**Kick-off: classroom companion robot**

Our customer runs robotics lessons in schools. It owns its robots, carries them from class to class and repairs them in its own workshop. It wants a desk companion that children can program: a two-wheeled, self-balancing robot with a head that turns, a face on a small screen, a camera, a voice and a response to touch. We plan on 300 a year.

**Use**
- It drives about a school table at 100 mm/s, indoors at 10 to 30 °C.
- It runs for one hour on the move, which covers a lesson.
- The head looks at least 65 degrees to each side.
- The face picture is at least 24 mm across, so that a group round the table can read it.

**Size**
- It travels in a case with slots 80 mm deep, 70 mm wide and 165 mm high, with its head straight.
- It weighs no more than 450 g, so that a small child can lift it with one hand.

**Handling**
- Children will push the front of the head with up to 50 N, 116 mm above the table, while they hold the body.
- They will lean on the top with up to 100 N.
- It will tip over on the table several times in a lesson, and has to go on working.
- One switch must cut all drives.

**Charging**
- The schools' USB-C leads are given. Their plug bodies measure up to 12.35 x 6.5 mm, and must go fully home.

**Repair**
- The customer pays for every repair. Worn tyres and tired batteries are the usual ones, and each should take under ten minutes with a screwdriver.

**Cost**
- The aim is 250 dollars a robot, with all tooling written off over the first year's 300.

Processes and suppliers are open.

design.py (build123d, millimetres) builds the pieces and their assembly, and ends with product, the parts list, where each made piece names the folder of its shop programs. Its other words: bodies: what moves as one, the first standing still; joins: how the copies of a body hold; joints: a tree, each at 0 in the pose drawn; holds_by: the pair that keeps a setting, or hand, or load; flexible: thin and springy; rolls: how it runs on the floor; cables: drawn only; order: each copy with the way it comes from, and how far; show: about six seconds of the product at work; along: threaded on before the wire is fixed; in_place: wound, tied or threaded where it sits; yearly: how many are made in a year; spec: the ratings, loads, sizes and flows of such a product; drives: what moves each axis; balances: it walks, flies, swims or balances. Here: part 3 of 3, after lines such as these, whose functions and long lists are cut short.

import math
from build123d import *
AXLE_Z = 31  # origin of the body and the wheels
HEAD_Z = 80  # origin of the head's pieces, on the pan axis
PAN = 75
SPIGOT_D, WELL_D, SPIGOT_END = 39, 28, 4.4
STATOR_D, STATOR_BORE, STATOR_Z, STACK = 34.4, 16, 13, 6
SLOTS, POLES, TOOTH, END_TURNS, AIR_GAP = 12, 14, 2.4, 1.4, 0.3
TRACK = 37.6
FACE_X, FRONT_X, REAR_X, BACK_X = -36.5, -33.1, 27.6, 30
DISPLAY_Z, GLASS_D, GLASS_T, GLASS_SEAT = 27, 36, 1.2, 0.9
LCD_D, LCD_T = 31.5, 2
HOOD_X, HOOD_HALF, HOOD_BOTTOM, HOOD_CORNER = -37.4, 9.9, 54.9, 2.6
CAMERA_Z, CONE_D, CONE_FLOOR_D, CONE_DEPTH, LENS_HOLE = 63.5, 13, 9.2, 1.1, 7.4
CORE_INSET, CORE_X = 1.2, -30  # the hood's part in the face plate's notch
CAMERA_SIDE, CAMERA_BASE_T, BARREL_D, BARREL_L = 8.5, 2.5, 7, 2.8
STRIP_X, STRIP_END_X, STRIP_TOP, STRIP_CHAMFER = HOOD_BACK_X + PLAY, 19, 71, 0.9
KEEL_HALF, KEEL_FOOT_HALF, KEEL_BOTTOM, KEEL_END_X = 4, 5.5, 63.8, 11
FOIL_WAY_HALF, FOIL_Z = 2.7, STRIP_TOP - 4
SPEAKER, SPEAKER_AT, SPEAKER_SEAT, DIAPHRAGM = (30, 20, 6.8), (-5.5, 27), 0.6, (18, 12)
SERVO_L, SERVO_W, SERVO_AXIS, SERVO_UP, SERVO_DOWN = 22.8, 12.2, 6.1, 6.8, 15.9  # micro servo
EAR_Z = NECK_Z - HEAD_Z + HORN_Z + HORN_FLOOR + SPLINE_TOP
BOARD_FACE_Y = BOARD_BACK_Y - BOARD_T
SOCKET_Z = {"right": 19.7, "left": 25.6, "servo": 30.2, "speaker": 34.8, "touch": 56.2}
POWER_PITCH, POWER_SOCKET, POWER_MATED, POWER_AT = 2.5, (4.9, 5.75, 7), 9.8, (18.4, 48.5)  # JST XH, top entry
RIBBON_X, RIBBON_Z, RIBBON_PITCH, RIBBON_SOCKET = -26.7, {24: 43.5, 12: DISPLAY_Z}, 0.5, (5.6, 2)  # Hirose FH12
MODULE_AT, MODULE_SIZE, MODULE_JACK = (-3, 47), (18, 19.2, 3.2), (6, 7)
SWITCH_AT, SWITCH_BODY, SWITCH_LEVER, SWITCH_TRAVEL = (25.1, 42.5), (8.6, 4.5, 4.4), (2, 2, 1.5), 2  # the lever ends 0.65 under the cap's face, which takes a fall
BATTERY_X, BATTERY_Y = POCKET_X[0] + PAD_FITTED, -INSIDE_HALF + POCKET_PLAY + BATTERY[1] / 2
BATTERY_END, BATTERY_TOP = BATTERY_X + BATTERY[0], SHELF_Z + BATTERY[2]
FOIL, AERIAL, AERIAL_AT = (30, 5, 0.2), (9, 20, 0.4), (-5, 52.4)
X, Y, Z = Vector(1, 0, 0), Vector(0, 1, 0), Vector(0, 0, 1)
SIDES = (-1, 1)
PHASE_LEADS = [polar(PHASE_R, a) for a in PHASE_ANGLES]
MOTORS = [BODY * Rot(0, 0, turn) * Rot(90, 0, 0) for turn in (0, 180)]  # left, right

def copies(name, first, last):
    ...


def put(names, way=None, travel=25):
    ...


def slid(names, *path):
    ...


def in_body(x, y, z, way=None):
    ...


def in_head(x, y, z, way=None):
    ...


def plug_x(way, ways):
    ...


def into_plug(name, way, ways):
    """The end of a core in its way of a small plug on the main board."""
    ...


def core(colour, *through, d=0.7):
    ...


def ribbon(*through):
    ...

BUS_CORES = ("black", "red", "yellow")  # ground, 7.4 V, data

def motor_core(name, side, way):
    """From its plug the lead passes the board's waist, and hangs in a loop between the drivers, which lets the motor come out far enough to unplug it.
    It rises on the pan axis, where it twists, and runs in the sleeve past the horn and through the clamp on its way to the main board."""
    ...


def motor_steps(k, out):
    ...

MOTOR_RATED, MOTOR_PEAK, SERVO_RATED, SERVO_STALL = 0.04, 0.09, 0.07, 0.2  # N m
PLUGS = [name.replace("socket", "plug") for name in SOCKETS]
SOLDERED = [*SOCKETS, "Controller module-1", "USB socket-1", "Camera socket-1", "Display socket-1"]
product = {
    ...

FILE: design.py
    # The body's pitch, 45 degrees each way in gimbal mode, is both wheel hinges turning together, and has no joint of its own
    # The pan's range is the controller's; a hand meets the hard stops at 90 degrees each way.
    "joints": [
        {"name": "left wheel", "type": "hinge", "on": "body", "moves": "left wheel", "at": [0, -TRACK / 2, AXLE_Z], "axis": [0, -1, 0]},
        {"name": "right wheel", "type": "hinge", "on": "body", "moves": "right wheel", "at": [0, TRACK / 2, AXLE_Z], "axis": [0, -1, 0]},
        {"name": "pan", "type": "hinge", "on": "body", "moves": "head", "at": [0, 0, HEAD_Z], "axis": [0, 0, 1], "range": [-PAN, PAN]},
        {"name": "power", "type": "slide", "on": "head", "moves": "switch", "at": [BACK_X, BOARD_FACE_Y - SWITCH_BODY[2] / 2, HEAD_Z + SWITCH_AT[1]], "axis": [0, 0, -1],
         "range": [0, SWITCH_TRAVEL], "holds_by": ["Switch lever-1", "Power switch-1"]},  # by the detent inside the switch
    ],
    "drives": [
        {"joint": "left wheel", "by": ["Stator-1", "Magnet ring-1"], "rated": MOTOR_RATED, "peak": MOTOR_PEAK, "speed": 1800, "brake": False},
        {"joint": "right wheel", "by": ["Stator-2", "Magnet ring-2"], "rated": MOTOR_RATED, "peak": MOTOR_PEAK, "speed": 1800, "brake": False},
        {"joint": "pan", "by": ["Servo output-1", "Servo case-1"], "rated": SERVO_RATED, "peak": SERVO_STALL, "speed": 400, "brake": False},
    ],
    "balances": True,
    "rolls": {"along": [-1, 0, 0], "wheels": [["left wheel", "Tyre-1"], ["right wheel", "Tyre-2"]]},
    # Rails: battery 7.4 V, 0.5 A on average and 3.3 A for moments with all three drives stalled, through a 3 A fuse and the MOSFET that the power switch gates: it is the stop, and cuts every drive.
    #   drive bus 7.4 V: both driver boards (1 A peak each, behind a reverse-polarity MOSFET) and the servo (0.8 A at stall); 5 V from a 2 A converter: amplifier 0.5 A, 3.3 V converter 0.6 A;
    #   3.3 V from a 1 A converter: controller, inertial sensor, microphone and display 0.6 A, and the camera's regulators for 2.8 V and 1.2 V, 0.1 A each. USB-C 5 V 0.6 A: charger, which gives the cells 0.3 A.
    # Left and right motor: three phase leads, soldered to its own driver board, whose angle sensor faces the shaft's magnet; three-wire lead to J3 and J4.
    #   The driver's thermistor reads the motor base: the current is folded back from 45 C, and cut at 50 C or after 2 s of stall, which spares the PLA.
    # Pan servo with its own driver and potentiometer: J5. Speaker: amplifier, J6. Touch foil: J7. Camera: J8. Display: J9. Battery and thermistor: BT1.
    "cables": [
        *[motor_core(name, side, way) for name, side in zip(("left", "right"), SIDES) for way in range(3)],
        *[{"d": 0.6, "finish": "copper", "through": [in_body(*(motor * Pos(x, y, z)).position) for z in (STATOR_Z - END_TURNS, SPIGOT_END)]} for motor in MOTORS for x, y in PHASE_LEADS],
        *[core(colour, in_head(SERVO_AXIS, -way, EAR_Z + SERVO_DOWN - 4, X), in_head(11.5, -4 - way, 33, (0.7, 0, -0.7)), in_head(plug_x(way, 3), 0, SOCKET_Z["servo"], Y), into_plug("servo", way, 3))
          for way, colour in enumerate(BUS_CORES)],
        *[core(colour, in_head(BATTERY_END, BATTERY_Y - 5, z + 3, X), in_head(POWER_AT[0] + 0.5, BATTERY_Y - 0.5, z + 3, Y), in_head(POWER_AT[0], BOARD_FACE_Y - POWER_MATED, z, Y), d=1.3)
          for colour, z in zip(("red", "black", "white"), (POWER_AT[1] + k * POWER_PITCH for k in (-1, 0, 1)))],  # plus, minus, thermistor
        core("yellow", in_head(KEEL_END_X - 6, 0, FOIL_Z - FOIL[2], (0.7, 0, -0.7)), in_head(KEEL_END_X, 0, KEEL_BOTTOM, (0.9, 0, -0.3)), in_head(14.8, 2.2, BATTERY_TOP + 0.3, (0.3, 0.8, -0.5)), in_head(15, 4.3, 59, -Z), into_plug("touch", 0, 2)),
        # the leads of the cap and the ribbons of the face hang in loops, so that both can be laid aside to plug them
        *[core(colour, in_head(REAR_X + SPEAKER_SEAT - SPEAKER[2], -14 + way, 38, -X), in_head(18.5, -14 + way, 35, -Z), in_head(18.5, -11, 17 + way, Y),
               in_head(18.5, -7.5 - way, 30, Z), in_head(plug_x(way, 2) + 1, -2, SOCKET_Z["speaker"] + 1, Y), into_plug("speaker", way, 2)) for way, colour in enumerate(("red", "black"))],
        core("grey", in_head(MODULE_AT[0] + MODULE_JACK[0], BOARD_FACE_Y - 2.8, MODULE_AT[1] + MODULE_JACK[1], (0.5, -0.85, 0)), in_head(8, 6.4, 54, X), in_head(13.4, 5, 54, (0.8, -0.6, 0)),
             in_head(17, 1, 55, -Y), in_head(18, -7, 56, -Y), in_head(21.4, -12, 55.5, X), in_head(24.8, -7, 54.5, Y), in_head(REAR_X - AERIAL[2], AERIAL_AT[0] + 7, AERIAL_AT[1] + 2, (0.7, 0.7, 0)), d=0.8),
        ribbon(in_head(CORE_X - 0.45, 0, CAMERA_Z - CAMERA_SIDE / 2, -Z), in_head(CORE_X - 0.45, 0, HOOD_BOTTOM - 1, -Z), in_head(CORE_X - 0.45, -5, RIBBON_Z[24], -Y),
               in_head(-28.7, -12, RIBBON_Z[24], X), in_head(-27, -3, RIBBON_Z[24], Y), in_head(-30.5, 8, RIBBON_Z[24], Y), in_head(RIBBON_X + 1, BOARD_FACE_Y - 1, RIBBON_Z[24], X)),
        ribbon(in_head(FACE_X + GLASS_SEAT + LCD_T, -13, DISPLAY_Z, X), in_head(-25, -7, DISPLAY_Z, Y), in_head(-30.5, 8, DISPLAY_Z, Y), in_head(RIBBON_X + 1, BOARD_FACE_Y - 1, DISPLAY_Z, X)),
    ],

    "order": [
        put("Body-1"),
        {"group": "neck", "steps": [put("Head floor-1"), put(["Pan bearing outer ring-1", "Pan bearing inner ring-1"], Z), put("Neck collar-1", -Z), put("Snap ring-1", Z)]},
        put("@neck", Z), put("Neck screw-1", X), put("Neck screw-2", X),
        # the leads in their sleeve go straight up the neck from the open window, the small plugs one after the other; the bracket holds the sleeve at the cup's rear
        {"put": ["Neck sleeve-1"], "in_place": "threaded"}, put("Servo bracket-1", Z), put(copies("Bracket screw", 1, 4), Z),
        *motor_steps(1, -Y), *motor_steps(2, Y),
        # the servo is sent to its middle before the horn goes on, and the floor is held square to the body; the fork's lead-in catches 6 degrees each way
        {"group": "servo", "steps": [put(["Servo case-1", "Servo output-1"]), put("Servo horn-1", -Z), put("Spline screw-1", -Z)]},
        put("@servo", Z), put(copies("Servo screw", 1, 2), Z),
        {"group": "shell", "steps": [
            put("Head shell-1"),
            {"group": "strip", "steps": [put("Top strip-1"), put("Touch foil-1", -Z)]},
            put("@strip", -X, 60)]},
        put("@shell", Z, 45), put(copies("Tab screw", 1, 2), -Z), put(copies("Floor screw", 1, 2), X),
        {"group": "electronics", "steps": [
            put("Board carrier-1"),
            {"group": "board", "steps": [put("Main board-1"), put(SOLDERED, -Y), put(["Power switch-1", "Switch lever-1"], -Y)]},
            put("@board", -Y), put(copies("Board screw", 1, 4), -Y)]},
        # the aerial's lead is clipped on before the board slides in; all plugs are reached from the open back
        put("@electronics", X, 70), slid(PLUGS[:-1], -3.2 * Y, 25 * X),
        {"group": "battery", "steps": [put("Battery-1"), put("Battery pad-1", -X), put("Pull tab-1", Z)]},
        put("@battery", X, 60), slid(PLUGS[-1], -6 * Y, 25 * X),
        {"group": "cap", "steps": [put("Rear cap-1"), put(["Speaker-1", "Aerial-1", "Post pad-1"], -X)]},
        put("@cap", X), put(copies("Cap screw", 1, 4), X),
        # the two ribbons are latched from the open front
        {"group": "face", "steps": [
            put("Face plate-1"), put(["Display-1", "Camera hood-1"], -X), put("Camera-1", X), put("Camera pad-1", X), put("Camera clamp-1", X), put(copies("Clamp screw", 1, 2), X)]},
        put("@face", -X), put(copies("Face screw", 1, 4), -X),
    ],
    "show": [
        {"move": {"roll": 100}, "seconds": 1.2},
        {"move": {"pan": 70}, "seconds": 0.8},
        {"move": {"pan": -70}, "seconds": 1.4},
        {"move": {"pan": 0, "roll": -40}, "seconds": 1.6},
        {"move": {"roll": 0}, "seconds": 1},
    ],
    "spec": {"size": [68, 61, 155], "grams": 395, "volts": 7.4, "watts": 3.7, "run_hours": 1,
             "loads": [{"joint": "pan", "newton_metres": SERVO_STALL}, *[{"joint": f"{side} wheel", "newton_metres": MOTOR_PEAK} for side in ("left", "right")],
                       # a hand that pushes the face while the other holds the body, and one that leans on the top
                       {"on": "Head shell-1", "newtons": 50, "way": [1, 0, 0], "at": [FRONT_X, 0, HEAD_Z + 36]},
                       {"on": "Top strip-1", "newtons": 100, "way": [0, 0, -1], "at": [0, 0, HEAD_Z + STRIP_TOP]}]},
}
